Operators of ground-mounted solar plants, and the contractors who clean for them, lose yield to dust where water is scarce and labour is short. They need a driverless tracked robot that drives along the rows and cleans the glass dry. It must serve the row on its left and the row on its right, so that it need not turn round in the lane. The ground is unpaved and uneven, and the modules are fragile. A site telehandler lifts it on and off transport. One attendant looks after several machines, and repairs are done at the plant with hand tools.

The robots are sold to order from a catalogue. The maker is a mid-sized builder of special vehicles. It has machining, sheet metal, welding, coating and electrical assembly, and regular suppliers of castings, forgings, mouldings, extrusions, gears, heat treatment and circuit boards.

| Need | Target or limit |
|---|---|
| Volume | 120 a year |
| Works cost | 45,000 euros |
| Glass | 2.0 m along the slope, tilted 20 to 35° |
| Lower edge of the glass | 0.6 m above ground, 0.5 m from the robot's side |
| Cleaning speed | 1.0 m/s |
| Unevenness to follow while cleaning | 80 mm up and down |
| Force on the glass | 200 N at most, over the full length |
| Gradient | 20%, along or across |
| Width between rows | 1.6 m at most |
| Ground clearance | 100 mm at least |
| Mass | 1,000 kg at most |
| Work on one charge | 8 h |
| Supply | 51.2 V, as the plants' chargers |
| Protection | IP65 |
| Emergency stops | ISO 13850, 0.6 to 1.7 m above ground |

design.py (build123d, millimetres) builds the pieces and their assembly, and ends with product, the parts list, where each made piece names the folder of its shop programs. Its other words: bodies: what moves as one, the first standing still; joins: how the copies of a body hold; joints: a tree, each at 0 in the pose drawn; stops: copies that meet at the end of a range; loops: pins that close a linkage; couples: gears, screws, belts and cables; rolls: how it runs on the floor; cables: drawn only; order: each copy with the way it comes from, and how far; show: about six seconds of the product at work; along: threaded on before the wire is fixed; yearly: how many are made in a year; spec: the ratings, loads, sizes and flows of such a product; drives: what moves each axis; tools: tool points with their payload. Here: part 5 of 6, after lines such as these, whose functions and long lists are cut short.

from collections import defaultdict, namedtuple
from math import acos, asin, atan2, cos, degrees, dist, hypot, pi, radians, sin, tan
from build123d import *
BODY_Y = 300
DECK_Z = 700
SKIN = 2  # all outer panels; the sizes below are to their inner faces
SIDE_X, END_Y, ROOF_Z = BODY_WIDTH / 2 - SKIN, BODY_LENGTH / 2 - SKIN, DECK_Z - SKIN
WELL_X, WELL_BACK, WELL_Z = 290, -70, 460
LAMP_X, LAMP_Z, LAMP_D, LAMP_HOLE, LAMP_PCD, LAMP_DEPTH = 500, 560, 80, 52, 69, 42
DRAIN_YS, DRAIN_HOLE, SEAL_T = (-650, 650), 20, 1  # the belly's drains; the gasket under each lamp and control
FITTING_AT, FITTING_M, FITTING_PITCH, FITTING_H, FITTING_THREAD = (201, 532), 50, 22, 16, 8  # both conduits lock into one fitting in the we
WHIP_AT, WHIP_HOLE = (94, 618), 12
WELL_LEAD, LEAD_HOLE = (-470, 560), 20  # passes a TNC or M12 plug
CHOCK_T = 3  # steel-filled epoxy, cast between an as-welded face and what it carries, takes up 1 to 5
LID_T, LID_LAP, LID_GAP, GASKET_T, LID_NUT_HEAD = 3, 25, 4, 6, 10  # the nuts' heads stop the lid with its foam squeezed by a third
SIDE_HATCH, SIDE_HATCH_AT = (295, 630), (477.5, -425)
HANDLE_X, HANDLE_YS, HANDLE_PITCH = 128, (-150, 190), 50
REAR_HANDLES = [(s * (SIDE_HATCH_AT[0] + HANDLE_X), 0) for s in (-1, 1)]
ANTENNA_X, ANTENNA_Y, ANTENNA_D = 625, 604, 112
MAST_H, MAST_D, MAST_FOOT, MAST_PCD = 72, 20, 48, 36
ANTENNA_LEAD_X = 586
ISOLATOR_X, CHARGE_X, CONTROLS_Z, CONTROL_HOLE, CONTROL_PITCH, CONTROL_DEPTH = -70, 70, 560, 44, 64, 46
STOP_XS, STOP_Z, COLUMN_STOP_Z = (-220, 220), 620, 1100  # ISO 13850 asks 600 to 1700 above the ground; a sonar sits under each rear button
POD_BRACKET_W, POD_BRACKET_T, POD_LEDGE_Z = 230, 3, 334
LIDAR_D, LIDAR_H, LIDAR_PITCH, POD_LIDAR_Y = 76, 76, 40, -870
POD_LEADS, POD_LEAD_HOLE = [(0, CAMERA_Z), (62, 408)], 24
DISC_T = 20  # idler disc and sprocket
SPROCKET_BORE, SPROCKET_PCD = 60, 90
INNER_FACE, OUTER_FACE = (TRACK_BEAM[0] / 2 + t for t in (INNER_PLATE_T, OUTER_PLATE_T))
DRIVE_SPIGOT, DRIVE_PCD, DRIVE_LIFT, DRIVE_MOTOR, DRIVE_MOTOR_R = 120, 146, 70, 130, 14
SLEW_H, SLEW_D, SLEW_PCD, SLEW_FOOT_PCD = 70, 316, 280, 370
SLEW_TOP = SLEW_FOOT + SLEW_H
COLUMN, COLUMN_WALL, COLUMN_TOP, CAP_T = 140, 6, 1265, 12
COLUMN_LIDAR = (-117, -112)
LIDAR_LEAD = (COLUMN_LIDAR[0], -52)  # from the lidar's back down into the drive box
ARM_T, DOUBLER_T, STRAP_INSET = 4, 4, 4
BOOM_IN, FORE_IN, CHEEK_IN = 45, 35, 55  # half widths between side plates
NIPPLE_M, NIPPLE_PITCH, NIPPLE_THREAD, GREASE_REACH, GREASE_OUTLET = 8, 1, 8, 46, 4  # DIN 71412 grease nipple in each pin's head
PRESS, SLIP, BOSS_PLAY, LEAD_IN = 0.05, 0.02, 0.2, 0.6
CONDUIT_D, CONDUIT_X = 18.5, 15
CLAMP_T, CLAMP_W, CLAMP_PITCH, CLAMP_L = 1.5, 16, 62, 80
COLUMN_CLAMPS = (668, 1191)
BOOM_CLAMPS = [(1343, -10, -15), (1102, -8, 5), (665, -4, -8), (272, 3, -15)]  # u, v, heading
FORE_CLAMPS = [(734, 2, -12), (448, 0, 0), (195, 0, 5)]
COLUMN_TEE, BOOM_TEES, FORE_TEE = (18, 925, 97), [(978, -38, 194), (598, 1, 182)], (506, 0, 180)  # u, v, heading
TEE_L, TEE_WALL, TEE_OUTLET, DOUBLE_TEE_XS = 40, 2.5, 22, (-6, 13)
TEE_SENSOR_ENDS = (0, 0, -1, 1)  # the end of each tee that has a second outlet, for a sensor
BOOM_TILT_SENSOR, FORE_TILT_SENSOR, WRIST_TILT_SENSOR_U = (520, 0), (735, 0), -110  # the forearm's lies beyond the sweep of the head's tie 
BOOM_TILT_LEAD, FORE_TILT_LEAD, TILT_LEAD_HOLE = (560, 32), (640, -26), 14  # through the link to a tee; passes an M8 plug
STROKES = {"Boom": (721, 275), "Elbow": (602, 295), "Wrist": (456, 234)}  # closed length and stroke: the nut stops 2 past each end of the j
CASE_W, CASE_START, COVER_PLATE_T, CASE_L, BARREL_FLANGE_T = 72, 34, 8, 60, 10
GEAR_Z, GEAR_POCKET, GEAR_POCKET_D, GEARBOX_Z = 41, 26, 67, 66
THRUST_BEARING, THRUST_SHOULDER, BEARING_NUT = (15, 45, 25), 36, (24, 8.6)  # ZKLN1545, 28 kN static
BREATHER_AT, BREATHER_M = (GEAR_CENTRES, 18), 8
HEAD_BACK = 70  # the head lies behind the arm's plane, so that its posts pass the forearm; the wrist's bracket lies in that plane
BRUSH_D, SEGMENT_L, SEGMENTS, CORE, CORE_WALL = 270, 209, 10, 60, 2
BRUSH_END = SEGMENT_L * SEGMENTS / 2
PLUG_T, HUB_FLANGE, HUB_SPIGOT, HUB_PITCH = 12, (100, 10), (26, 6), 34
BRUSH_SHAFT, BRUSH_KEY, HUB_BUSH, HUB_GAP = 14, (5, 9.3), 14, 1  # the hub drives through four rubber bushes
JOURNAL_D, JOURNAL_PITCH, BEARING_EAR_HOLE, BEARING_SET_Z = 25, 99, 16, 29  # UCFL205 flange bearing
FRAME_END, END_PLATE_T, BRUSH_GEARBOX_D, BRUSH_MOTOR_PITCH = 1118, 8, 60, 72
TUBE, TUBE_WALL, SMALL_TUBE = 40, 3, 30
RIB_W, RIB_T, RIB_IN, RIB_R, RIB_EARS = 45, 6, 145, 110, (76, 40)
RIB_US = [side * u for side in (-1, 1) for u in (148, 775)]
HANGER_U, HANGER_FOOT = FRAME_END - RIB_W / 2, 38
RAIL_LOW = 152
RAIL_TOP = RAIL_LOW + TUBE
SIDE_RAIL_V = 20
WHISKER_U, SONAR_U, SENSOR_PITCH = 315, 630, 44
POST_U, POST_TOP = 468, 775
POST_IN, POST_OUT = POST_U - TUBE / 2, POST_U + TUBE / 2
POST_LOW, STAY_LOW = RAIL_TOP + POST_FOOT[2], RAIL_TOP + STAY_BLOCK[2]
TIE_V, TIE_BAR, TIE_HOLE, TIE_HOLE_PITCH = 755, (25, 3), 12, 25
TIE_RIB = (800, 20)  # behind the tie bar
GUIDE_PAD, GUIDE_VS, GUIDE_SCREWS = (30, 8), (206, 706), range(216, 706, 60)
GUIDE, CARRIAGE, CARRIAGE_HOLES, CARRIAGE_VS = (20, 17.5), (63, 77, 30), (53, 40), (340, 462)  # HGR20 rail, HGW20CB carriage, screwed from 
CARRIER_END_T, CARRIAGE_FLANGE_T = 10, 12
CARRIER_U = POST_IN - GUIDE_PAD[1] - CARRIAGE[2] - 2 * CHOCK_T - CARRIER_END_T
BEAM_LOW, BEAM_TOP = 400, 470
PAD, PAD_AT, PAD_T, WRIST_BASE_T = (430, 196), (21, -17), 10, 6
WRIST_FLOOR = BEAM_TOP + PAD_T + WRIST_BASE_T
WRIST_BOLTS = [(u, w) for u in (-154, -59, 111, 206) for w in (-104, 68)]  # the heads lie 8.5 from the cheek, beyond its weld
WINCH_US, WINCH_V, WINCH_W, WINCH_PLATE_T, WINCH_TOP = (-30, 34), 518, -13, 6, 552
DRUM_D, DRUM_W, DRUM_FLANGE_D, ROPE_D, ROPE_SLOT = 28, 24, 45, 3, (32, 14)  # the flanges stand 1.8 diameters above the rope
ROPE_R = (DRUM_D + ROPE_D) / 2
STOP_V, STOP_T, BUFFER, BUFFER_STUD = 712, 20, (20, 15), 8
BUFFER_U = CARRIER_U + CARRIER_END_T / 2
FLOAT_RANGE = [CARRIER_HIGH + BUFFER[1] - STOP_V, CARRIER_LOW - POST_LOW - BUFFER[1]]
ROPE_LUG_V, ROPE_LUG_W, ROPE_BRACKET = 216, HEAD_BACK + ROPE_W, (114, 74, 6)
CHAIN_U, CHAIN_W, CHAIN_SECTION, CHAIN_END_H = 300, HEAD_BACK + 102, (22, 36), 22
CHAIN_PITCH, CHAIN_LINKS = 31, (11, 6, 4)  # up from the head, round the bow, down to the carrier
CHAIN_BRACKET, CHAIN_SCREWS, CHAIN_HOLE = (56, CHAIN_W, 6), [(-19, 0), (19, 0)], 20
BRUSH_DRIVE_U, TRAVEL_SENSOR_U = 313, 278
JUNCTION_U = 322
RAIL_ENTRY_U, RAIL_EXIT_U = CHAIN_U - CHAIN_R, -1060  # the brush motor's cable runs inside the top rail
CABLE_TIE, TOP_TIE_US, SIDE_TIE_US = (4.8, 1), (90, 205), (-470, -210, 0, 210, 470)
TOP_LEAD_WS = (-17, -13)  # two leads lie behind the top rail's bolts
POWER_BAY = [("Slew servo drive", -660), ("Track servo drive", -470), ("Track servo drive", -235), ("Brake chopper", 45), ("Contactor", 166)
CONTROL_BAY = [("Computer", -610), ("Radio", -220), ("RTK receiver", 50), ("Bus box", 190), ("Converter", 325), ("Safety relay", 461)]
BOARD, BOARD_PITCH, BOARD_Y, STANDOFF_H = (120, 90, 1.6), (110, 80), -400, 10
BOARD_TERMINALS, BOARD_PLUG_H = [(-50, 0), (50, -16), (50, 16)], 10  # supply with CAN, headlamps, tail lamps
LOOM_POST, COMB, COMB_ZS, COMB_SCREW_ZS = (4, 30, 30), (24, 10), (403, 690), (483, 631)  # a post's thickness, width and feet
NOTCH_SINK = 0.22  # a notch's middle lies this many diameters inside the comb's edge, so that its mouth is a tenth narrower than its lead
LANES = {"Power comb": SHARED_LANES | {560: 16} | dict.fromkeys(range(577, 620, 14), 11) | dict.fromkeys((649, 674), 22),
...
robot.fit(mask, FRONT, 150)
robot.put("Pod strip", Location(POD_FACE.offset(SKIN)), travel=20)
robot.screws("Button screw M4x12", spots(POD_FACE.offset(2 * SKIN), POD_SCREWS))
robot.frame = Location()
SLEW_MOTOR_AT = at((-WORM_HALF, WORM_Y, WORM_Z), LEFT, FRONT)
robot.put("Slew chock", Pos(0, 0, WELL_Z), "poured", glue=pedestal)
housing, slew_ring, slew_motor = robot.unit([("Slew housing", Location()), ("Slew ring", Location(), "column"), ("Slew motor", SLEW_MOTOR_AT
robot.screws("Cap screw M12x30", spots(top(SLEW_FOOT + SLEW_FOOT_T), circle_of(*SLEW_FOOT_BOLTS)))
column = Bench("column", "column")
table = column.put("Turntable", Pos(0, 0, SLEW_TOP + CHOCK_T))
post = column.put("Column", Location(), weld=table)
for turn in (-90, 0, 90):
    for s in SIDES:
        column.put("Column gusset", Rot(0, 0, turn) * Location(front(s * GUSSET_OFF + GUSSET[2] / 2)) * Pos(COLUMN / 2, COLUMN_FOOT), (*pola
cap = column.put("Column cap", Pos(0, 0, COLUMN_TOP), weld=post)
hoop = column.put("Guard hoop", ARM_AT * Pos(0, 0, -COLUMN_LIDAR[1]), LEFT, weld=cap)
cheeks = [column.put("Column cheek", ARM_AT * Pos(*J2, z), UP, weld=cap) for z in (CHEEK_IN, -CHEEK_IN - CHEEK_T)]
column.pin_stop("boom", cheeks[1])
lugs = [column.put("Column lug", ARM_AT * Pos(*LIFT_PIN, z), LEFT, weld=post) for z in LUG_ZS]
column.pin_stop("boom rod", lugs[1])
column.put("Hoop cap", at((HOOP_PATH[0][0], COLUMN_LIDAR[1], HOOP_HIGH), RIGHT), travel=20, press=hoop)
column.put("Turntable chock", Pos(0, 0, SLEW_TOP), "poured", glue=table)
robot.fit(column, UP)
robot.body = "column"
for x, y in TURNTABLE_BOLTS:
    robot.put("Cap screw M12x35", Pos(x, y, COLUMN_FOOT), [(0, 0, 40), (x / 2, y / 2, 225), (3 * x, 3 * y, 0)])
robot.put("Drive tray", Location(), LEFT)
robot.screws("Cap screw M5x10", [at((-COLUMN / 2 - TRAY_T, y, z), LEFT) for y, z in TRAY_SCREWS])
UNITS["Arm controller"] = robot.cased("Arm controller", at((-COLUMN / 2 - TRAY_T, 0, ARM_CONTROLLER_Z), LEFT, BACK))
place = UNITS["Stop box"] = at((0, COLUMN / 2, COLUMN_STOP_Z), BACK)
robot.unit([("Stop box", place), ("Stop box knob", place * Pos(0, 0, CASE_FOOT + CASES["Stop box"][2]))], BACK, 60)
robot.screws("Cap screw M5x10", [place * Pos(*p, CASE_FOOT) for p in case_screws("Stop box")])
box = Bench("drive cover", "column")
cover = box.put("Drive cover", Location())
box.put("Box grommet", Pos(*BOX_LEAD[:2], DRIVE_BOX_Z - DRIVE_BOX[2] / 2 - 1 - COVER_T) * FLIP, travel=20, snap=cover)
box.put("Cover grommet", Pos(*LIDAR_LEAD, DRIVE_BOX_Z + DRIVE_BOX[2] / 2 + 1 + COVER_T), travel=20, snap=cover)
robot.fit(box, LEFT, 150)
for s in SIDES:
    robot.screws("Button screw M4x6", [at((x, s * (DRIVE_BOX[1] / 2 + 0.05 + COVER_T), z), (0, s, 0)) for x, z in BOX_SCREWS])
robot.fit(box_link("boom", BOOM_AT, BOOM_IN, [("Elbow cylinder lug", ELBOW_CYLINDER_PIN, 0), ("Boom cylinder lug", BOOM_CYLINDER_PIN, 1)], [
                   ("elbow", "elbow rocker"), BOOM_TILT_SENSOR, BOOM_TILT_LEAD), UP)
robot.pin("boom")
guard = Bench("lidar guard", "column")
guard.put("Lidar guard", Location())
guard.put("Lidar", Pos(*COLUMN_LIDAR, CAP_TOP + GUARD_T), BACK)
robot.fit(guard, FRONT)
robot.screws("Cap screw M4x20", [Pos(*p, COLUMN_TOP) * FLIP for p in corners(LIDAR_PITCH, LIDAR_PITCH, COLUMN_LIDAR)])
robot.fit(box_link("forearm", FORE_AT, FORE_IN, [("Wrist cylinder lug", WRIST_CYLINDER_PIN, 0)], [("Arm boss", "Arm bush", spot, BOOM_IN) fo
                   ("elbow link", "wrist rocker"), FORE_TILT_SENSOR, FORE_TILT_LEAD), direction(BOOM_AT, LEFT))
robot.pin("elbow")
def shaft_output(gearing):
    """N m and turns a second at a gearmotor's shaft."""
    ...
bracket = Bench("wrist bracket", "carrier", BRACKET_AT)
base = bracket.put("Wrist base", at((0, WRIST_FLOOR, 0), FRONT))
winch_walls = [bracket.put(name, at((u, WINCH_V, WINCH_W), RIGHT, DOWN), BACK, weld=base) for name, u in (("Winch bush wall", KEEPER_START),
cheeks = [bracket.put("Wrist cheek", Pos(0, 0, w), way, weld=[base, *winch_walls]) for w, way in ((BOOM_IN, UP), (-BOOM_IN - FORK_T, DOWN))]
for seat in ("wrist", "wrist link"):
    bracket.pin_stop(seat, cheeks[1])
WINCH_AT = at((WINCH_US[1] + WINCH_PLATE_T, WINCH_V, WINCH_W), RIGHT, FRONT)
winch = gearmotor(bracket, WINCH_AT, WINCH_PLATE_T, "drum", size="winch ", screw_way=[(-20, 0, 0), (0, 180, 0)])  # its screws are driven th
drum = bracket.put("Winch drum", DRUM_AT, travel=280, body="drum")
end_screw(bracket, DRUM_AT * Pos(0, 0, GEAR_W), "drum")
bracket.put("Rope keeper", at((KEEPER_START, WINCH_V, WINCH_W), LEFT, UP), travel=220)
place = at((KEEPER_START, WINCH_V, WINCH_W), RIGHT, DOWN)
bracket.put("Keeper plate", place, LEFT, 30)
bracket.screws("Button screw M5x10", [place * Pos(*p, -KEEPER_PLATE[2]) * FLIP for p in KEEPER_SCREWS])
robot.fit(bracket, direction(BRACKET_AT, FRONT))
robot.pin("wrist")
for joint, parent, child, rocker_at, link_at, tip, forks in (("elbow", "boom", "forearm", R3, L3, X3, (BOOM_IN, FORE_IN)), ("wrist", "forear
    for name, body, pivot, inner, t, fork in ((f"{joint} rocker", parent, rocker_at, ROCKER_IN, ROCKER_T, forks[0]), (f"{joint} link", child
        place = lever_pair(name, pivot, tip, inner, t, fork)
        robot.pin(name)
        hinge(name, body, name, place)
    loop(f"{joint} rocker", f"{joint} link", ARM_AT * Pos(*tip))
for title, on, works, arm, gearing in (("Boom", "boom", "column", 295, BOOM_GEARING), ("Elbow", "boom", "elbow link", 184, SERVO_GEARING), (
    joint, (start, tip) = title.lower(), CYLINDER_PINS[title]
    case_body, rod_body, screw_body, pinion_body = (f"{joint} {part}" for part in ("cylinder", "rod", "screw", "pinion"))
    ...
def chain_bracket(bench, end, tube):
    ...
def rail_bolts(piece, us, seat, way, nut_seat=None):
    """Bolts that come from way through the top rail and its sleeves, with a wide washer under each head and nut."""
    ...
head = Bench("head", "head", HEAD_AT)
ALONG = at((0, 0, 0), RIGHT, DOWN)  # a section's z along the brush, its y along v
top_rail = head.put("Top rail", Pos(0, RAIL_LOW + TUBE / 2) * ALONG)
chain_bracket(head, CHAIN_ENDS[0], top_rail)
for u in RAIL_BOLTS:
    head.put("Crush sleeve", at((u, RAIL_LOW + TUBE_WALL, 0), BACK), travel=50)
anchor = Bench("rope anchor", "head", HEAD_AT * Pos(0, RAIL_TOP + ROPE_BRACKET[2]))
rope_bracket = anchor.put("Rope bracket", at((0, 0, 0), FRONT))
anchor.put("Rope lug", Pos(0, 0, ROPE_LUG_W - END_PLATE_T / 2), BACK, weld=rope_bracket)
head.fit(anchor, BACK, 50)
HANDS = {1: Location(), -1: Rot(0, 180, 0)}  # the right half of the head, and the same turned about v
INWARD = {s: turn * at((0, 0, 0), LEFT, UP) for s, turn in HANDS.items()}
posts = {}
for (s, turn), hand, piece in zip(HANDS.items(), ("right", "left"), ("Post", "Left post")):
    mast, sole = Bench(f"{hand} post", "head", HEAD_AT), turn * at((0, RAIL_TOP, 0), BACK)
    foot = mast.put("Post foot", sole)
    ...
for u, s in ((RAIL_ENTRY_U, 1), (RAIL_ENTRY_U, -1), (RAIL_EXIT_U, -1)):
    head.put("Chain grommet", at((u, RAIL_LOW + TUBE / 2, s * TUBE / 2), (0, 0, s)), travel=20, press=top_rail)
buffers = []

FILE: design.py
for s in HANDS:
    face = INWARD[s] * Pos(0, 0, -POST_IN)
    head.rivet_nuts("Rivet nut M5", posts[s], [face * Pos(0, v) for v in GUIDE_SCREWS])
    head.put("Pad chock", face * Rot(0, 0, 90), "poured", glue=posts[s])
    way_in = [(-s * 20, 0, 0), (0, 0, -150)]
    head.put("Guide pad", face * Pos(0, 0, CHOCK_T) * Rot(0, 0, 90), way_in)
    seat = face * Pos(0, 0, CHOCK_T + GUIDE_PAD[1])
    _, *carriages = head.unit([("Guide rail", seat), *[("Carriage", seat * Pos(0, v), "carrier") for v in CARRIAGE_VS]], way_in)
    covered = [v for v in GUIDE_SCREWS if any(abs(v - middle) < CARRIAGE[1] / 2 for middle in CARRIAGE_VS)]
    for row in ([v for v in GUIDE_SCREWS if v not in covered], covered):
        head.screws("Cap screw M5x30", [seat * Pos(0, v, GUIDE[1] - 8.5) for v in row], travel=70)
    head.steps[-1]["aside"] = {carriage: direction(HEAD_AT, (0, GUIDE_SCREWS.step, 0)) for carriage in carriages}
    buffers.append([head.put("Buffer", at((s * BUFFER_U, v, 0), way), travel=30) for v, way in ((STOP_V, FRONT), (POST_LOW, BACK))])
carrier = Bench("carrier beam", "carrier", HEAD_AT)
beam = carrier.put("Carrier beam", Pos(0, (BEAM_LOW + BEAM_TOP) / 2) * ALONG)
carrier.put("Carrier pad", at((0, BEAM_TOP + PAD_T, HEAD_BACK), FRONT), BACK, weld=beam)
chain_bracket(carrier, CHAIN_ENDS[1], beam)
carrier_ends = []
for s, turn in HANDS.items():
    carrier_ends.append(carrier.put("Carrier end", INWARD[s] * Pos(0, 0, -CARRIER_U - CARRIER_END_T), (s, 0, 0), weld=beam))
    carrier.put("Carrier gusset", turn * Pos(CARRIER_U, BEAM_LOW, -END_PLATE_T / 2), UP, weld=[beam, carrier_ends[-1]])
head.fit(carrier, UP)
for s, end in zip(HANDS, carrier_ends):
    face = INWARD[s] * Pos(0, 0, -CARRIER_U - CARRIER_END_T - CHOCK_T)
    for v in CARRIAGE_VS:
        head.put("Carriage chock", face * Pos(0, v), "poured", body="carrier", glue=end)
    head.screws("Cap screw M5x25", [face * Pos(*p, -CARRIAGE_FLANGE_T) * FLIP for p in CARRIAGE_SCREWS], "carrier")
head.body = "carrier"
for name, place in (("Brush drive", at((BRUSH_DRIVE_U, BEAM_TOP, 0), BACK)), ("Travel sensor", at((TRAVEL_SENSOR_U, BEAM_LOW, 0), FRONT)),
                    ("Inclinometer", at((WRIST_TILT_SENSOR_U, (BEAM_LOW + BEAM_TOP) / 2, -TUBE / 2), DOWN))):
    UNITS[name] = head.cased(name, place, beam)
head.body = "head"
UNITS["Junction box"] = head.cased("Junction box", at((JUNCTION_U, RAIL_LOW + TUBE / 2, -TUBE / 2), DOWN), top_rail)
for s in SIDES:
    head.rivet_nuts("Rivet nut M6", posts[s], [at((s * POST_U, TIE_V, -TUBE / 2), DOWN)])
tie = Bench("tie", "head", HEAD_AT * Pos(0, TIE_V, -TUBE / 2 - TIE_BAR[1]))
tie_bar = tie.put("Tie bar", Location())
tie.put("Tie rib", at((0, TIE_BAR[0] / 2 - TIE_BAR[1], -TIE_RIB[1] / 2), BACK), DOWN, weld=tie_bar)
head.fit(tie, DOWN, 150)
head.screws("Button screw M6x12", [at((s * POST_U, TIE_V, -TUBE / 2 - TIE_BAR[1]), DOWN) for s in SIDES])
clevis = Pos(0, ROPE_LUG_V, ROPE_LUG_W)
head.put("Load cell", clevis * at((0, 0, 0), BACK), travel=60)
head.screws("Cap screw M8x30", [clevis * Pos(0, 0, 9.5)])
head.put("Lock nut M8", clevis * Pos(0, 0, -9.5) * FLIP, travel=30)
cage = Bench("cage", "head", HEAD_AT)
SIDE_RAIL_W = RIB_IN + RIB_T + SMALL_TUBE / 2
side_rails = [cage.put("Back rail", Pos(0, SIDE_RAIL_V, -SIDE_RAIL_W) * ALONG)]
ribs = [cage.put("Rib", Pos(u, 0) * ALONG, UP, weld=side_rails[0]) for u in RIB_US]
side_rails.append(cage.put("Front rail", HANDS[-1] * Pos(0, SIDE_RAIL_V, -SIDE_RAIL_W) * ALONG, UP, weld=ribs))
for s, name, z in ((-1, "Motor plate", FRAME_END), (1, "Bearing plate", -FRAME_END - END_PLATE_T)):
    plate = cage.put(name, INWARD[1] * Pos(0, 0, z), (s, 0, 0), weld=side_rails[1])
    cage.put("Hanger", at((s * HANGER_U, 0, 0), BACK), weld=plate)
head.fit(cage, FRONT, 100)
rail_bolts("Hex bolt M6x55", HANGER_BOLTS, RAIL_TOP, BACK)
rail_bolts("Hex bolt M6x60", RIB_BOLTS, RAIL_LOW - RIB_T, FRONT, RAIL_TOP)
for turn, rail in zip(HANDS.values(), side_rails[::-1]):
    for name, u in (("Whisker switch", WHISKER_U), ("Sonar", SONAR_U)):
        places = [turn * Pos(s * u, SIDE_RAIL_V, SIDE_RAIL_W + SMALL_TUBE / 2) for s in SIDES]
        head.rivet_nuts("Rivet nut M4", rail, [place * Pos(s * SENSOR_PITCH / 2, 0) for place in places for s in SIDES])
        for place in places:
            head.put(name, place, travel=50)
        head.screws("Button screw M4x12", [place * Pos(s * SENSOR_PITCH / 2, 0, 3) for place in places for s in SIDES])
RIB_LEAD_U, RIB_TIE_ANGLES = RIB_US[2], (20, 65)
RIB_BEND = (RIB_IN - RIB_R, RAIL_LOW - RIB_T - RIB_R)  # the middle of a rib's bend: w, v


def on_rib(s, angle, out):
    """A place on the front or back bend of the rib that the sensors' leads follow: x along the brush, y out of the rib."""
    w, v = polar(RIB_R + out, angle, RIB_BEND)
    return at((RIB_LEAD_U, v, s * w), (0, -cos(radians(angle)), s * sin(radians(angle))), (s, 0, 0))


for u in TOP_TIE_US:
    head.put("Top rail tie", Pos(u, RAIL_LOW + TUBE / 2) * ALONG, "tied", tie=top_rail)
for s, rail in zip(SIDES, side_rails):
    for u in SIDE_TIE_US:
        head.put("Side rail tie", Pos(u, SIDE_RAIL_V, s * SIDE_RAIL_W) * ALONG * Rot(0, 0, 180), "tied", tie=rail)
    for angle in RIB_TIE_ANGLES:
        head.put("Rib tie", on_rib(s, angle, RIB_T / 2 - 0.02), "tied", tie=ribs[2])
brush = Bench("brush", "brush", HEAD_AT * ALONG)
core = brush.put("Brush core", Location())
for turn in (Location(), FLIP):
    brush.put("Core plug", turn * Pos(0, 0, BRUSH_END - PLUG_T), travel=30, weld=core)
for k in range(SEGMENTS):
    brush.put("Brush segment", Pos(0, 0, BRUSH_END - (SEGMENTS - k) * (SEGMENT_L + HUB_GAP / SEGMENTS)) * Rot(0, 0, 90 * k), travel=(SEGMENTS - k) * SEGMENT_L + 10)
HUB_AT, JOURNAL_AT, HUB_SCREWS = FLIP * Pos(0, 0, BRUSH_END + HUB_GAP), Pos(0, 0, BRUSH_END), corners(HUB_PITCH, HUB_PITCH)
hub = brush.put("Brush hub", HUB_AT, travel=30)
for p in HUB_SCREWS:
    brush.put("Hub bush", HUB_AT * Pos(*p), travel=30, press=hub)
brush.screws("Cap screw M6x25", [HUB_AT * Pos(*p, HUB_FLANGE[1] + HUB_GAP) for p in HUB_SCREWS])
brush.put("Brush journal", JOURNAL_AT, travel=30)
brush.screws("Cap screw M6x20", [JOURNAL_AT * Pos(*p, HUB_FLANGE[1]) for p in HUB_SCREWS])
seat = Pos(0, 0, FRAME_END) * FLIP
brush.unit([("Flange bearing", seat, "head"), ("Flange bearing insert", seat * Pos(0, 0, 2))], UP, 60)
for place in bearing_set_screws((JOURNAL_D - SLIP) / 2 + 6):
    brush.put("Set screw", seat * Pos(0, 0, 2) * place, travel=20)
head.fit(brush, FRONT)
head.screws("Hex bolt M12x40", [ALONG * Pos(s * JOURNAL_PITCH / 2, 0, FRAME_END + END_PLATE_T) for s in SIDES])
for s in SIDES:
    for piece, z in (("Washer", 14), ("Lock nut M12", 16.5)):
        head.put(piece, ALONG * seat * Pos(s * JOURNAL_PITCH / 2, 0, z), [(-22, 0, 0), (0, -200, 0)])
BRUSH_MOTOR_AT = ALONG * Pos(0, 0, -FRAME_END - END_PLATE_T)
brush_motor = head.unit([("Brush gearbox", BRUSH_MOTOR_AT), ("Brush motor", BRUSH_MOTOR_AT), ("Brush shaft", BRUSH_MOTOR_AT, "brush")], LEFT)
head.screws("Cap screw M6x16", [BRUSH_MOTOR_AT * Pos(*p, -8) * FLIP for p in corners(BRUSH_MOTOR_PITCH, BRUSH_MOTOR_PITCH)])
robot.fit(head, [direction(HEAD_AT, move) for move in ((0, -20, 0), (0, 0, -500))])
for u, w in WRIST_BOLTS:
    robot.screws("Cap screw M8x30", [BRACKET_AT * at((u, WRIST_FLOOR, w), BACK)], "carrier")
    robot.put("Lock nut M8", BRACKET_AT * at((u, BEAM_TOP, w), FRONT), travel=30, body="carrier")
WINCH_PLUG_AT = BRACKET_AT * WINCH_AT * Pos(*WINCH_SOCKET)
robot.put("Winch plug", WINCH_PLUG_AT, travel=30, body="carrier")

# The cable chain, link by link from the head to the carrier.
CHAIN_FEET = [HEAD_AT * Pos(*end, CHAIN_W) * Rot(0, 0, 90) for end in CHAIN_ENDS]
CHAIN, place, body = [], CHAIN_FEET[0] * Pos(CHAIN_END_H, 0), "head"
bow = -180 / CHAIN_LINKS[1]
for k, turn in enumerate([0] * CHAIN_LINKS[0] + [bow / 2] + [bow] * (CHAIN_LINKS[1] - 1) + [bow / 2] + [0] * (CHAIN_LINKS[2] - 1), 1):
    CHAIN.append(("Chain link", place * Rot(0, 0, turn), f"chain link {k}"))
    hinge(f"chain link {k}", body, f"chain link {k}", place, [-45 - turn, 20 - turn], limp=True)
    place, body = place * Rot(0, 0, turn) * Pos(CHAIN_PITCH, 0), f"chain link {k}"
loop(body, "carrier", place)
chain = Bench("cable chain", "head")
chain.put("Chain foot", CHAIN_FEET[0])
for piece, place, body in (*CHAIN, ("Chain head", CHAIN_FEET[1], "carrier")):
    chain.put(piece, place, "opened", body=body)  # sold ready linked: each link's cheeks are sprung over the pins of the next
robot.fit(chain, FRONT)
for foot, body in zip(CHAIN_FEET, ("head", "carrier")):
    for u, _ in CHAIN_SCREWS:
        robot.screws("Cap screw M5x10", [foot * at((4, u, 0), RIGHT)], body)
slide("float", "carrier", "head", HEAD_AT * at((0, BEAM_LOW, 0), BACK), FLOAT_RANGE)
STOPS += [{"joint": "float", "at": end, "between": [buffer, carrier_ends[0]]} for end, buffer in zip(FLOAT_RANGE, buffers[0])]
# The winch drives the float, and only upward: the head hangs on the rope, and its weight takes it down
COUPLES.append({"follows": "winch", "drive": "float", "ratio": round(degrees(1 / ROPE_R), 4), "cable": True})
torque, turns = shaft_output(SERVO_GEARING)
drive("float", winch, torque / ROPE_R * 1000, 2 * torque / ROPE_R * 1000, turns * 2 * pi * ROPE_R)
hinge("brush", "head", "brush", HEAD_AT * ALONG)
geared("brush", brush_motor[1:], BRUSH_GEARING, brake=False)

# Conduit clamps, antennas and lids.
CLAMPS = [("column", ARM_AT * Pos(CONDUIT_X, z, COLUMN / 2) * Rot(0, 0, -90)) for z in COLUMN_CLAMPS]
CLAMPS += [("boom", BOOM_AT * Pos(u, v, BOOM_IN + ARM_T) * Rot(0, 0, way)) for u, v, way in BOOM_CLAMPS]

CLAMPS += [("forearm", FORE_AT * Pos(u, v, FORE_IN + ARM_T) * Rot(0, 0, way)) for u, v, way in FORE_CLAMPS]
for body, place in CLAMPS:
    robot.put("Conduit clamp", place, travel=50, body=body)
    robot.screws("Button screw M4x6", [place * Pos(*p, CLAMP_T) for p in clamp_screws([(0, 0, 0)])], body)
TEES = [(body, frame * Pos(u, v, half + CONDUIT_D / 2 + TEE_WALL) * Rot(0, 0, way + 180)) for body, frame, half, (u, v, way) in (
    ("column", ARM_AT, COLUMN / 2, COLUMN_TEE), *[("boom", BOOM_AT, BOOM_IN + ARM_T, tee) for tee in BOOM_TEES], ("forearm", FORE_AT, FORE_IN + ARM_T, FORE_TEE))]
for (body, place), end in zip(TEES, TEE_SENSOR_ENDS):
    robot.put("Double tee" if end else "Conduit tee", place * HALVES[end < 0], travel=50, body=body)
robot.frame, robot.body = BODY_AT, "chassis"
robot.rivet_nuts("Lid nut", deck, spots(top(DECK_Z), LID_NUTS))
for k, (hatch, centre, lid_holes) in enumerate(HATCHES):
    kind, place = "Side" if hatch is SIDE_HATCH else "Rear", Pos(*centre, DECK_Z + LID_GAP)
    robot.put(f"{kind} gasket", Pos(*centre, DECK_Z))
    cover = Bench(f"lid {k + 1}", "chassis", BODY_AT)
    cover.put(f"{kind} lid", place * Pos(0, 0, LID_T) * Rot(0, 180, 0) if centre[0] < 0 else place, UP)
    for p in REAR_HANDLES if kind == "Rear" else [(HANDLE_X * centre[0] / abs(centre[0]), y) for y in HANDLE_YS]:
        cover.put("Lid handle", place * Pos(*p, LID_T))
        cover.screws("Button screw M5x10", [place * Pos(*p) * Pos(0, s * HANDLE_PITCH / 2) * FLIP for s in SIDES])
    robot.fit(cover, UP, 100)
    robot.screws("Button screw M5x16", [Pos(centre[0] + x, centre[1] + y, DECK_Z + LID_GAP + LID_T) for x, y in lid_holes])

for s in SIDES:
    place = Pos(s * ANTENNA_X, ANTENNA_Y, DECK_Z)
    robot.put("Antenna mast", place)
    robot.screws("Button screw M4x10", [place * Pos(*p, 4) for p in circle_of(MAST_PCD, 3, 90)])
    robot.put("Lead grommet", Pos(s * ANTENNA_LEAD_X, ANTENNA_Y, DECK_Z), snap=deck)
    robot.put("Antenna", place * Pos(0, 0, MAST_H))

# ---------------------------------------------------------------- cables
CABLES = []
SHEATH, PLUS = "black rubber", "red rubber"


def run(d, *points, body="chassis", frame=BODY_AT):
    """A cable's way in straight runs from corner to corner, bent at four diameters where there is room."""
    points = [Vector(point(frame, p)) for p in points]
    ways = [(b - a).normalized() for a, b in zip(points, points[1:])]
    halves = [radians(before.get_angle(after) / 2) for before, after in zip(ways, ways[1:])]
    tangents = [0, *map(tan, halves), 0]
    room = [((b - a).length - 2) / (s + t + 1e-6) for a, b, s, t in zip(points, points[1:], tangents, tangents[1:])]
    marks = [(body, points[0], ways[0])]
    for k, (corner, before, after, half) in enumerate(zip(points[1:], ways, ways[1:], halves)):
        r = min(4 * d, room[k], room[k + 1])
        crown = [(body, corner + (after - before).normalized() * r * (1 / cos(half) - 1), (before + after).normalized())] if half > 0.4 else []
        marks += [(body, corner - before * r * tan(half), before), *crown, (body, corner + after * r * tan(half), after)]
    return [*marks, (body, points[-1], ways[-1])]


def mark(body, frame, p, way):
    return (body, Vector(point(frame, p)), Vector(direction(frame, way)).normalized())


def cable(d, marks, finish=SHEATH):
    CABLES.append({"d": d, "finish": finish, "through": [[body, numbers(p), numbers(way)] for body, p, way in marks]})


def lead(d, *points, finish=SHEATH, **where):
    cable(d, run(d, *points, **where), finish)


def plug(unit, label, lift):
    """A socket in one of the bays, in the hull's frame, and the corner above it at the height lift."""
    x, y, z = socket(BODY_AT.inverse() * UNITS[unit], unit[0], label)[0]
    return [(x, y, z), (x, y, lift)]


def hop(d, first, label, second, other, lift, finish=SHEATH):
    """A short link from socket to socket."""
    lead(d, *plug(first, label, lift), *plug(second, other, lift)[::-1], finish=finish)


# An end of a lead in the hull's loom: its rail, its terminal and first corners, and 1 or -1 if it goes on straight up or down from them.
End = namedtuple("End", "rail points upright", defaults=[0])


def bay(unit, label):
    face, _ = plug(unit, label, 0)
    return End("left" if face[0] < 0 else "right", [face], 1)


def behind(x, z, shift=0):
    """A terminal behind the rear panel; the isolator and the charging socket stand on gaskets."""
    return End("rear", [(shift - x, END_Y + SKIN + SEAL_T * (x in CONTROLS.values()) - CONTROL_DEPTH, z)])


def on_rail(rail, lane, x, y):
    """The nearest point of a lane."""
    across, face, inward, combs = RAILS[rail]
    notch = next(LANES[name][lane] for name in combs if lane in LANES[name])
    line = face + inward * (COMB[0] - NOTCH_SINK * notch)
    return Vector(x, line, lane) if across else Vector(line, y, lane)


def leg(d, lane, end):
    """From a terminal to its rail: clear of the plug and the case first, and to the lane's height just before the rail."""
    points, (x, y, z) = [Vector(p) for p in end.points], end.points[-1]
    if end.upright:
        z = lane if (lane - z) * end.upright > 4 * d else z + end.upright * (4 * d + 2)
        points.append(Vector(x, y, z))
    foot = on_rail(end.rail, lane, x, y)
    away = Vector(x, y, lane) - foot
    if abs(z - lane) > 0.5 and away.length > 11 * d:
        points += [foot + away.normalized() * 9.5 * d + Vector(0, 0, z - lane), foot + away.normalized() * 6.5 * d]
    return [*points, foot] if away.length > 1 else points


def loomed(d, lane, start, end, via=None, finish=SHEATH):
    """A lead of the hull's loom. It keeps its lane in every comb from one end's rail to the other's, and by way of a third."""
    points, rails = leg(d, lane, start), [start.rail, *filter(None, [via]), end.rail]
    for rail, following in zip(rails, rails[1:]):
        if following != rail:
            points.append(on_rail(following, lane, points[-1].X, points[-1].Y))
    lead(d, *map(tuple, points + leg(d, lane, end)[::-1]), finish=finish)


def plugged(name, label, frame, reach):
    """A socket of a unit on the arm or the head, in the given frame, and the corner in front of it."""
    face, way = socket(frame.inverse() * UNITS[name], name, label)
    return [tuple(face), tuple(face + way * reach)]


SLEW_SERVO, *TRACK_SERVOS, CHOPPER, SECOND_CONTACTOR, FIRST_CONTACTOR, FUSES = POWER_BAY
COMPUTER, RADIO, RECEIVER, BUS, CONVERTER, SAFETY_RELAY = CONTROL_BAY

# The 48 V circuit. Only a pack's own three leads lie over it.
for k, (s, plus, minus, bms) in enumerate(zip(SIDES, (605, 605), (577, 619), (464, 651)), 1):
    x, y, z = point(BODY_AT.inverse() * UNITS["Battery", s], BATTERY_PLUG)
    loomed(MAINS_D, plus, End("rear", [(x - 20 * s, y, z)], 1), behind(ISOLATOR_X, CONTROLS_Z + 10, 8 * s), finish=PLUS)
    loomed(MAINS_D, minus, End("rear", [(x, y, z)], 1), bay(FUSES, f"pack{k}"))
    loomed(LEAD_D, bms, End("rear", [(x + 20 * s, y, z)], 1), bay(BUS, f"pack{k}"))
loomed(MAINS_D, 591, behind(ISOLATOR_X, CONTROLS_Z - 10), bay(FUSES, "in"), finish=PLUS)
hop(MAINS_D, FUSES, "main", FIRST_CONTACTOR, "in", 535, PLUS)
hop(MAINS_D, FIRST_CONTACTOR, "out", SECOND_CONTACTOR, "in", 525, PLUS)
hop(MAINS_D, SECOND_CONTACTOR, "out", FUSES, "switched", 575, PLUS)
loomed(SMALL_MOTOR_D, 533, bay(FUSES, "converter"), bay(CONVERTER, "in"), "rear")
loomed(CHARGE_D, 560, bay(FUSES, "chopper"), bay(CHOPPER, "supply"))
loomed(SMALL_MOTOR_D, 533, bay(FUSES, "slew"), bay(SLEW_SERVO, "supply"))
for k, (s, hand, servo, plus, minus, phases, feedback) in enumerate(zip(SIDES, ("left", "right"), TRACK_SERVOS, (619, 591), (577, 605), (649, 674), (522, 544)), 1):
    loomed(MAINS_D, plus, bay(FUSES, f"plus{k}"), bay(servo, "plus"), finish=PLUS)
    loomed(MAINS_D, minus, bay(FUSES, f"minus{k}"), bay(servo, "minus"))
    (x, y, high), (_, _, low) = (point(BODY_AT.inverse() * UNITS[f"{hand} track motor"], end) for end in TRACK_MOTOR_PLUGS)
    loomed(MOTOR_D, phases, bay(servo, "motor"), End("rear", [(x, y, high), (x - s * 85, y, high), (s * 30, y - 45, 540)]))
    loomed(SMALL_MOTOR_D, feedback, bay(servo, "feedback"), End("rear", [(x, y, low), (x - s * 90, y, low), (s * 90, y + 45, high), (s * 85, y + 10, feedback - 60)]))
x, y, z = point(BODY_AT.inverse() * SLEW_MOTOR_AT, SLEW_MOTOR_PLUG)
lead(SMALL_MOTOR_D, *plug(SLEW_SERVO, "motor", 560), (-400, y, WELL_LEAD[1]), (x, y, WELL_LEAD[1]), (x, y, z))
lead(SMALL_MOTOR_D, *plug(COMPUTER, "encoder", 560), (400, WELL_LEAD[0], WELL_LEAD[1]), (230, WELL_LEAD[0], WELL_LEAD[1]), (205, -BODY_Y - 20, 500), (SLEW_D / 2, -BODY_Y, 500))

# Charging: the pair, the pilot that works the relay's coil, the packs' release over CAN, and the plug's switch, which keeps the drives off.
loomed(CHARGE_D, 560, behind(CHARGE_X, CONTROLS_Z), bay(FUSES, "charge"))
loomed(LEAD_D, 473, behind(CHARGE_X, CONTROLS_Z - 14, -10), bay(FUSES, "pilot"))
loomed(LEAD_D, 502, bay(BUS, "fuses"), bay(FUSES, "bus"), "rear")
loomed(LEAD_D, 437, behind(CHARGE_X, CONTROLS_Z - 14, 10), bay(SAFETY_RELAY, "charge"))

# 24 V, CAN, aerials and the stop circuit.
hop(SMALL_MOTOR_D, CONVERTER, "out", BUS, "supply", 505)
for label, unit, lane in (("computer", COMPUTER, 502), ("radio", RADIO, 669), ("receiver", RECEIVER, 660), ("safety", SAFETY_RELAY, 669)):
    loomed(LEAD_D, lane, bay(BUS, label), bay(unit, "bus"))
for label, unit, bus, stop in (("slew", SLEW_SERVO, 464, 473), ("track1", TRACK_SERVOS[0], 410, 419), ("track2", TRACK_SERVOS[1], 493, 437)):
    loomed(LEAD_D, bus, bay(BUS, label), bay(unit, "bus"), "front")
    loomed(LEAD_D, stop, bay(SAFETY_RELAY, label), bay(unit, "stop"), "front")
loomed(LEAD_D, 609, bay(SAFETY_RELAY, "radio"), bay(RADIO, "stop"))
for k, (x, contactor, coil, button, sonar) in enumerate(zip(STOP_XS, (FIRST_CONTACTOR, SECOND_CONTACTOR), (428, 455), (582, 419), (410, 493)), 1):
    loomed(LEAD_D, coil, bay(SAFETY_RELAY, f"coil{k}"), bay(contactor, "coil"), "front")
    loomed(LEAD_D, button, behind(x, STOP_Z, 4), bay(SAFETY_RELAY, f"button{k}"))
    loomed(LEAD_D, sonar, behind(x, CONTROLS_Z, -4), bay(BUS, f"sonar{k}"))
loomed(DATA_D, WHIP_AT[1], End("front", [(WHIP_AT[0], WELL_BACK + 12, WHIP_AT[1])]), bay(RADIO, "aerial"))
for k, (s, lane, via) in enumerate(zip(SIDES, (446, 600), ("rear", None)), 1):
    x = s * ANTENNA_LEAD_X
    down = [(x + s * 4, ANTENNA_Y, DECK_Z + MAST_H + 12), (x - s * 3, ANTENNA_Y, DECK_Z + 45), (x, ANTENNA_Y, DECK_Z + 12)]
    loomed(DATA_D, lane, End("left" if s < 0 else "right", down, -1), bay(RECEIVER, f"antenna{k}"), via)
SUPPLY_PLUG, HEADLAMP_PLUG, TAIL_LAMP_PLUG = [point(BOARD_AT, (x, y, BOARD[2] + BOARD_PLUG_H)) for x, y in BOARD_TERMINALS]
LAMP_BACK = END_Y + SKIN + SEAL_T - LAMP_DEPTH
loomed(LEAD_D, 651, bay(BUS, "board"), End("right", [SUPPLY_PLUG], 1))
for s, rail, via, head_lane, tail_lane in zip(SIDES, ("left", "right"), ("front", None), (446, 573), (511, 678)):
    headlamp, tail_lamp = (End("right", [(x, y - s * LEAD_D / 2, z)], 1) for x, y, z in (HEADLAMP_PLUG, TAIL_LAMP_PLUG))
    loomed(LEAD_D, head_lane, headlamp, End(rail, [(s * LAMP_X, y, LAMP_Z) for y in (-LAMP_BACK, 60 - LAMP_BACK)]), via)
    loomed(LEAD_D, tail_lane, tail_lamp, End("rear", [(s * LAMP_X, LAMP_BACK, LAMP_Z)]))
(camera_x, camera_z), (x, z) = POD_LEADS
loomed(DATA_D, 419, bay(COMPUTER, "camera"), End("nose", [(camera_x, NOSE_Y - POD_BRACKET_T, camera_z)]))
loomed(DATA_D, 410, bay(COMPUTER, "lidar"), End("nose", [(LIDAR_D / 2 - 9, POD_LIDAR_Y - 22, POD_SHELF_Z + 30), (x, NOSE_Y - 22, POD_SHELF_Z + 22), (x, NOSE_Y - 29, z)]))

# The cores of the two conduits, from their fitting on: three for signals to the right, the power pair to the left.
for s, cores in ((1, [(COMPUTER, "arm", 555, SHEATH), (BUS, "arm", 564, SHEATH), (SAFETY_RELAY, "arm", 573, SHEATH)]), (-1, [(FUSES, "arm+", 502, PLUS), (FUSES, "arm-", 511, SHEATH)])):
    for k, (unit, label, lane, finish) in enumerate(cores):
        x, y, _ = on_rail("front", lane, FITTING_AT[0] + s * FITTING_PITCH / 2, 0)
        z = FITTING_AT[1] + LEAD_D * (k - (len(cores) - 1) / 2)
        loomed(LEAD_D, lane, End("front", [(x, WELL_BACK + FITTING_THREAD, z), (x, y, z), (x + s * 35, y, z), (x + s * 105, y, lane)]), bay(unit, label), finish=finish)

# The two conduits: a slack loop round the slew drive, through every clamp and tee, and a bow at the wrist to their fittings on the brush drive.
WORLD = Location()
SLACK_LOOP = [("chassis", (222, 70, 514), (0.2, -1, -0.2)), ("chassis", (215, -130, 480), (-0.3, -1, -0.15)),
              ("chassis", (60, -305, 472), (-1, -0.3, 0)), ("chassis", (-115, -254, 540), (-0.2, 1, 0.6)), ("column", (-37, -135, 585), (0.65, 0.65, 0.2))]


def through(body, place, length, lift=0):
    return [mark(body, place, (x, 0, lift), LEFT) for x in (length / 2, -length / 2)]


def clamped(k):
    return through(*CLAMPS[k], CLAMP_W, LYING)


def teed(k):
    return through(*TEES[k], TEE_L)


def along(body, frame, u, v, w, way):
    return mark(body, frame, (u, v, w), (*polar(1, way), 0))


ARM_WAY = [*clamped(0), along("column", ARM_AT, 30, 820, 82, 90), *teed(0), along("column", ARM_AT, 8, 1040, 82, 90), *clamped(1), along("column", ARM_AT, 17, 1285, 95, 90), *clamped(2),
           along("boom", BOOM_AT, 1221, 4, 60, 182), *clamped(3), *teed(1), along("boom", BOOM_AT, 890, -48, 60, 178), *clamped(4), *teed(2), along("boom", BOOM_AT, 450, -19, 60, 180), *clamped(5),
           along("boom", BOOM_AT, 106, 45, 76, 168), along("forearm", FORE_AT, 860, -105, 72, 117), *clamped(6), *teed(3), *clamped(7), along("forearm", FORE_AT, 317, 8, 50, 180), *clamped(8)]
WRIST_BOW = [along("carrier", BRACKET_AT, 95, 635, 165, -70), mark("carrier", BRACKET_AT, (225, 548, 64), (1, -0.5, -0.3))]  # slack for the wrist's whole range
for s, label in zip(SIDES, ("signal", "power")):
    hull = [mark("chassis", BODY_AT * FITTING_PLACE, (-s * FITTING_PITCH / 2, 0, z), UP) for z in (-FITTING_THREAD, FITTING_H + 4)]
    pairs = [(mark(body, WORLD, p, way), UP) for body, p, way in SLACK_LOOP] + [(m, FRONT) for m in ARM_WAY + WRIST_BOW]
    face, way = socket(UNITS["Brush drive"], "Brush drive", label)
    cable(CONDUIT_D, hull + [(body, p + way.cross(Vector(normal)).normalized() * s * LYING, way) for (body, p, way), normal in pairs] + [("carrier", face, -way)])

# Branches from the tees, and the leads on the arm.
OUTLETS, SENSOR_OUTLETS = ([mark(body, place, (end * x, 0, TEE_OUTLET), UP) for (body, place), end in zip(TEES, TEE_SENSOR_ENDS)] for x in DOUBLE_TEE_XS)
x, y, z = OUTLETS[0][1]
for s, label, start in ((-1, "bus", [(x, y, z), (x, y - 45, z), (-70, y - 45, 860)]), (1, "button", [*plugged("Stop box", "button", WORLD, 200), (-100, 110, 860)])):
    hole = (BOX_LEAD[0], BOX_LEAD[1] + s * BOX_LEAD_PITCH / 2)
    lead(BRANCH_D, *start, (*hole, 860), (*hole, 990), *plugged("Arm controller", label, WORLD, 45)[::-1], body="column", frame=WORLD)
for name, (host, start, way) in zip(("boom", "elbow", "wrist"), OUTLETS[1:]):
    body, face, inward = mark(f"{name} cylinder", UNITS[f"{name} cylinder"], SERVO_SOCKET, BACK)
    crown = (start + face) / 2
    cable(BRANCH_D, [(host, start, way), (body, Vector(crown.X, min(start.Y, face.Y) - 42, crown.Z), Vector(face.X - start.X, 0, face.Z - start.Z).normalized()), (body, face, inward)])
face, corner = plugged("Arm controller", "lidar", WORLD, 30)
lead(DATA_D, (COLUMN_LIDAR[0], COLUMN_LIDAR[1] + LIDAR_D / 2 - 1, CAP_TOP + 34), (*LIDAR_LEAD, CAP_TOP + 34), (*LIDAR_LEAD, corner[2]), corner, face, body="column", frame=WORLD)
for (body, outlet, _), frame, sensor, hole, half in zip(SENSOR_OUTLETS[2:], (BOOM_AT, FORE_AT), (BOOM_TILT_SENSOR, FORE_TILT_SENSOR), (BOOM_TILT_LEAD, FORE_TILT_LEAD), (BOOM_IN + ARM_T, FORE_IN + ARM_T)):
    u, v, w = point(frame.inverse(), tuple(outlet))
    lead(SENSOR_D, (*sensor, -half - 21), (*sensor, -half - 40), (*hole, -half - 40), (*hole, w + 18), (u, v, w + 18), (u, v, w), body=body, frame=frame)
start, end = point(HEAD_AT.inverse() * WINCH_PLUG_AT, WINCH_PLUG_OUTLET), plugged("Brush drive", "winch", HEAD_AT, 45)
lead(BRANCH_D, start, (*start[:2], end[1][2]), *end[::-1], body="carrier", frame=HEAD_AT)
for name, label in (("Travel sensor", "travel"), ("Inclinometer", "tilt")):
    start, end = plugged(name, "bus", HEAD_AT, 22), plugged("Brush drive", label, HEAD_AT, 30)
    lead(SENSOR_D, *start, (end[1][0], start[1][1], end[1][2]), *end[::-1], body="carrier", frame=HEAD_AT)

# Through the chain into the top rail: one cable runs inside it to the brush motor, one crosses it to the head's sensors.
MOVING_U, RAIL_V, RAIL_FACE = CHAIN_ENDS[1][0], RAIL_LOW + TUBE / 2, TUBE / 2 + SENSOR_D / 2
for d, off, label in ((SMALL_MOTOR_D, -3, "motor"), (SENSOR_D, 4.5, "sensors")):
    w, start = CHAIN_W + off, plugged("Brush drive", label, HEAD_AT, 45)
    down = run(d, *start, (MOVING_U + 60 + 2 * off, 430, 80), (MOVING_U + 60 + 2 * off, 355, w), (MOVING_U, 355, w), (MOVING_U, CHAIN_ENDS[1][1] + 10, w), body="carrier", frame=HEAD_AT)
    links = [mark(body, place, (CHAIN_PITCH / 2, 0, off), LEFT) for _, place, body in CHAIN[::-1]]
    u, motor = RAIL_ENTRY_U + off, point(BRUSH_MOTOR_AT, BRUSH_MOTOR_PLUG)
    onward = [(u, RAIL_V, -50), *plugged("Junction box", "bus", HEAD_AT, 45)[::-1]]
    if label == "motor":
        onward = [(u, RAIL_V, -11), (RAIL_EXIT_U + 220, RAIL_V, -11), (RAIL_EXIT_U + 100, RAIL_V, 11), (RAIL_EXIT_U, RAIL_V, 11), (RAIL_EXIT_U, RAIL_V, -70), (RAIL_EXIT_U - 30, 110, -85), (motor[0] + 30, 88, -72), (motor[0], 82, 0), motor]
    cable(d, down + links + run(d, (RAIL_ENTRY_U, RAIL_TOP + 10, w), (RAIL_ENTRY_U, RAIL_LOW - 12 - 2 * off, w), (u, RAIL_V, 70), *onward, body="head", frame=HEAD_AT))

# The sensors' leads are tied on top of the top rail, outside a rib and under the side rails, clear of the bristles.
ON_RAIL = RAIL_V + RAIL_FACE


def onto_rail(label, w):
    return [*plugged("Junction box", label, HEAD_AT, 24), (TOP_TIE_US[1] + 60, ON_RAIL + 14, w - 36), (TOP_TIE_US[1] + 22, ON_RAIL, w)]


lead(SENSOR_D, *onto_rail("cell", TOP_LEAD_WS[0]), (TOP_TIE_US[0] - 15, ON_RAIL, TOP_LEAD_WS[0]), (0, ROPE_LUG_V + 45, TOP_LEAD_WS[0]), (0, ROPE_LUG_V + 45, ROPE_LUG_W - 12), body="head", frame=HEAD_AT)
SENSOR_US, UNDER_RAIL = sorted(s * u for s in SIDES for u in (WHISKER_U, SONAR_U)), SIDE_RAIL_V - (SMALL_TUBE + SENSOR_D) / 2

for s in SIDES:
    w, middle = s * (SIDE_RAIL_W + SMALL_TUBE / 2 + 8), s * SIDE_RAIL_W
    over = [*onto_rail("front", TOP_LEAD_WS[1]), (RIB_LEAD_U, ON_RAIL, TOP_LEAD_WS[1]), (RIB_LEAD_U, ON_RAIL + 5, RAIL_FACE + 8)]
    to_rib = over if s > 0 else [*plugged("Junction box", "back", HEAD_AT, 32), (RIB_LEAD_U + 60, RAIL_V + 15, -60), (RIB_LEAD_U + 10, RAIL_V, -RAIL_FACE - 4)]
    to_rib.append((RIB_LEAD_U, RAIL_LOW + 3, s * (RAIL_FACE + 14)))
    down_rib = [point(on_rib(s, angle, RIB_T + SENSOR_D / 2 + 0.5), (0, 0, 0)) for angle in (80, RIB_TIE_ANGLES[1], 50, 35, RIB_TIE_ANGLES[0], 8)]
    lead(SENSOR_D, *to_rib, *down_rib, (RIB_LEAD_U + 20, 38, middle), (RIB_LEAD_U + 40, 38, w - 4 * s), (WHISKER_U - 40, 24, w - 4 * s), (WHISKER_U - 14, 24, w + 4 * s),
         body="head", frame=HEAD_AT)
    for a, b in zip(SENSOR_US, SENSOR_US[1:]):
        lead(SENSOR_D, (a + 14, 6, w), (a + 45, UNDER_RAIL, w), (a + 80, UNDER_RAIL, middle), (b - 80, UNDER_RAIL, middle), (b - 45, UNDER_RAIL, w), (b - 14, 6, w), body="head", frame=HEAD_AT)

# The rope is braided UHMWPE, which bears the small drum; its turns on the drum are not drawn
cable(ROPE_D, [mark(body, HEAD_AT, (0, v, ROPE_LUG_W), BACK) for body, v in (("head", ROPE_LUG_V + LOAD_CELL_TOP), ("carrier", BEAM_TOP), ("drum", WINCH_V))], "#b9bcc0 plastic")

# ---------------------------------------------------------------- materials and bought units
WHITE, DARK, BRIGHT = "#f4f4f2 paint", "#26282b paint", "zinc steel"
STEEL, HIGH_STEEL, SHEET_ALU, ALU = "mild steel S235", "structural steel S355", "aluminium 5052-H32", "aluminium 6061-T6"
MADE = {
    (STEEL, WHITE): "Bulkhead, Battery rail, Pedestal, Fender, Control shelf, Power shelf, Nose panel, Tail panel, Chin facet, Cheek facet, Wing, Brow facet, "
                    "Well floor, Well side, Well back, Side wall, Rear panel, Corner cone, Pod hood, Deck, Mast pad, Pod bracket, Pod face, Drive tray, Drive cover, Lidar guard, "
                    "Vent bezel, Pod bezel, Pod strip, Loom post, Tall loom post, Boom pin cap, Arm pin cap, Link pin cap",
    (STEEL, DARK): "Tub, Cross member, Track flange, Track beam, Outer track plate, Tension lug",
    (HIGH_STEEL, DARK): "Inner track plate",
    (STEEL, BRIGHT): "Tension block, Gear washer, Track shim, Keeper plate, Crush sleeve",
    (HIGH_STEEL, WHITE): "Turntable, Column, Column gusset, Column cap, Column cheek, Column lug, Boom back plate, Boom front plate, Fork doubler, Boom top strap, Boom belly strap, Elbow cylinder lug, "
                         "Boom cylinder lug, Boom boss, Forearm back plate, Forearm front plate, Forearm top strap, Forearm belly strap, Wrist cylinder lug, Arm boss, Wrist base, "
                         "Winch bush wall, Winch motor wall, Wrist cheek, Long link boss, Short link boss, Elbow rocker, Elbow link, Wrist rocker, Wrist link, "
                         "Case cover, Tang, Pin stop, Guard hoop, Tie bar, Tie rib",
    ("steel C45", DARK): "Roller, Idler hub",
    ("steel C45", BRIGHT): "Roller axle, Brush hub, Brush journal",
    ("steel C45", "chrome"): "Boom rod, Elbow rod, Wrist rod",
    ("wear steel 450 HB", DARK): "Sprocket, Idler disc",
    ("free-cutting steel 11SMnPb30", BRIGHT): "Dust shield",
    ("alloy steel 42CrMo4", "chrome"): ", ".join(PINS),
    ("case-hardening steel 16MnCr5", "blackened steel"): "Gear",
    ("phosphor bronze", "bronze"): "Boom bush, Arm bush, Link bush",
    ("phosphor bronze", WHITE): "Gland",
    ("stainless steel 304", "stainless steel"): "Conduit clamp",
    (ALU, "aluminium"): "Winch drum, Boom stop tube, Elbow stop tube, Brush core, Core plug, Guide pad",
    (ALU, WHITE): "Gear case, Barrel flange, Boom barrel, Elbow barrel, Wrist barrel, Antenna mast, "
                  "Top rail, Rope bracket, Rope lug, Chain bracket, Post, Left post, Post foot, Post cap, Post gusset, Stay, Stay block, Stop bracket, Carrier beam, Carrier pad, Carrier end, Carrier gusset, "
                  "Front rail, Back rail, Hanger, Motor plate, Bearing plate",
    (SHEET_ALU, WHITE): "Side lid, Rear lid, Rib",
    ("acetal (POM)", "black plastic"): "Rope keeper, Guide shoe, Power comb, Signal comb",
    ("foam", "black rubber"): "Side gasket, Rear gasket",
    ("FR4", "green"): "IO board",
}


def tapped(points, d, z0, z1, pitch=None, male=False):
    return [{"male": male, "d": d, "pitch": pitch or PITCH[d], "from": [*p, z0], "to": [*p, z1]} for p in points]


def bought(name, finish, material, grams, threads=None):
    return {"bought": name, "finish": finish, "material": material, "grams": grams, **({"threads": threads} if threads else {})}


AXIS = [(0, 0)]
BLACK, GREY = "black plastic", "#8d9094 paint"
TRACK_DRIVE = "final drive: servo motor 48 V 2.5 kW with encoder and brake with hand release, planetary gearbox 40:1"
SLEW_DRIVE = "enclosed worm slew drive 60:1, with braked servo motor 48 V 400 W, absolute encoder and planetary gearbox 30:1"
GEARMOTOR = "servo gearmotor 48 V 200 W 3000 rpm, 60 frame, with built-in drive (CAN, STO), brake and absolute encoder, planetary gearbox 16:1, IP65"
BOOM_GEARMOTOR = "servo gearmotor 48 V 400 W 3000 rpm, 60 frame, with built-in drive (CAN, STO), brake and absolute encoder, planetary gearbox 10:1, IP65"
WINCH_GEARMOTOR = GEARMOTOR + ", socket at the rear"
GUIDE_SET = "profile rail guide HGR20 x 500, coated against rust, with two sealed HGW20CB carriages"
BRUSH_DRIVE = "brushless servo motor 48 V 400 W 3000 rpm, 60 frame, with Hall sensors, planetary gearbox 16:1"
BALL_SCREWS = {title: f"ball screw 20 x 5 x {screw_end(title) - GEAR_Z}, five circuits, with a nut for two guide shoes" for title in STROKES}
STOP_BOX = "emergency stop button in a box, two channels, IP67"
STANDARD = {"Thin nut": "ISO4035 M12x1", "Jam nut": "ISO4035 M10", "Washer": "ISO7089 M12", "Set screw": "ISO4026 M6x6", "Track dowel": "ISO2338 12x26", "Lock pin": "ISO2338 4x24",
            **{f"Lock nut M{d}": f"ISO7040 M{d}" for d in (6, 8, 12)},
            **{name: f"{SCREW_STANDARDS[name.split(' M')[0]]} M{name.split(' M')[1]}" for name in PLACES if name.split(" M")[0] in SCREW_STANDARDS}}
BOUGHT = {
    **{name: {"bought": standard, "finish": BRIGHT} for name, standard in STANDARD.items()},
    **{f"Rivet nut M{d}": bought(f"closed rivet nut M{d} with small head, sealed", "stainless steel", "stainless steel", d - 3, tapped(AXIS, d, 0, 2 - RIVET_L[d])) for d in RIVET_HOLE},
    "Lid nut": bought("closed rivet nut M5 with spacer head 4, sealed", "stainless steel", "stainless steel", 4, tapped(AXIS, 5, LID_GAP, 2 - RIVET_L[5])),
    "Bearing nut": bought("self-locking bearing nut GUK M15 x 1", "steel", "steel", 16, tapped(AXIS, THRUST_BEARING[0], 0, BEARING_NUT[1], 1)),
    "Wide washer": bought("wide washer ISO 7093 M6, 200 HV", BRIGHT, "steel", 3),
    **{f"{seat} chock": bought("steel-filled epoxy chocking resin, cast in place", "#55585c plastic", "resin", grams) for seat, grams in (("Slew", 480), ("Turntable", 250), ("Pad", 90), ("Carriage", 20))},
    "Bearing shim": bought("shim ring DIN 988 36 x 45", "steel", "steel", 2),
    "Breather": bought("membrane breather plug M8, IP67", "stainless steel", "stainless steel", 3, tapped(AXIS, BREATHER_M, 0, -COVER_PLATE_T, male=True)),
    "Wheel bearing inner": {"bought": "BEARING 6204"}, "Wheel bearing outer": {"bought": "BEARING 6204"},
    **{f"Thrust bearing {part}": bought("sealed axial angular contact ball bearing ZKLN1545-2RS", "steel", "steel", grams) for part, grams in (("inner", 70), ("outer", 140))},
    "Grease nipple": bought("grease nipple DIN 71412 A M8 x 1", BRIGHT, "steel", 4, tapped(AXIS, NIPPLE_M, 0, -5.5, NIPPLE_PITCH, True)),
    "Standoff": bought("hexagon spacer M3 x 10, male and female", "brass", "brass", 2, tapped(AXIS, 3, 0, -6, male=True) + tapped(AXIS, 3, STANDOFF_H, STANDOFF_H - 6)),
    "Track": bought("rubber track belt 180 x 50 x 72 with 72 forged steel cores, open drive windows and steel cords", "#2b2b2e rubber", "rubber", 32000),
    "Track gearmotor": bought(TRACK_DRIVE, DARK, "steel", 24000, tapped(circle_of(DRIVE_PCD, 6), 10, -INNER_FACE, -INNER_FACE - 12)),
    "Track drive flange": bought(TRACK_DRIVE, "steel", "steel", 2200, tapped(circle_of(SPROCKET_PCD, 6), 10, -DISC_T / 2, -24)),
    "Slew housing": bought(SLEW_DRIVE, "#18191b paint", "cast iron", 22000),
    "Slew ring": bought(SLEW_DRIVE, "#18191b paint", "steel", 12000, tapped(TURNTABLE_BOLTS, 12, SLEW_TOP, SLEW_TOP - 22)),
    "Slew motor": bought(SLEW_DRIVE, "#18191b paint", "aluminium", 2700),
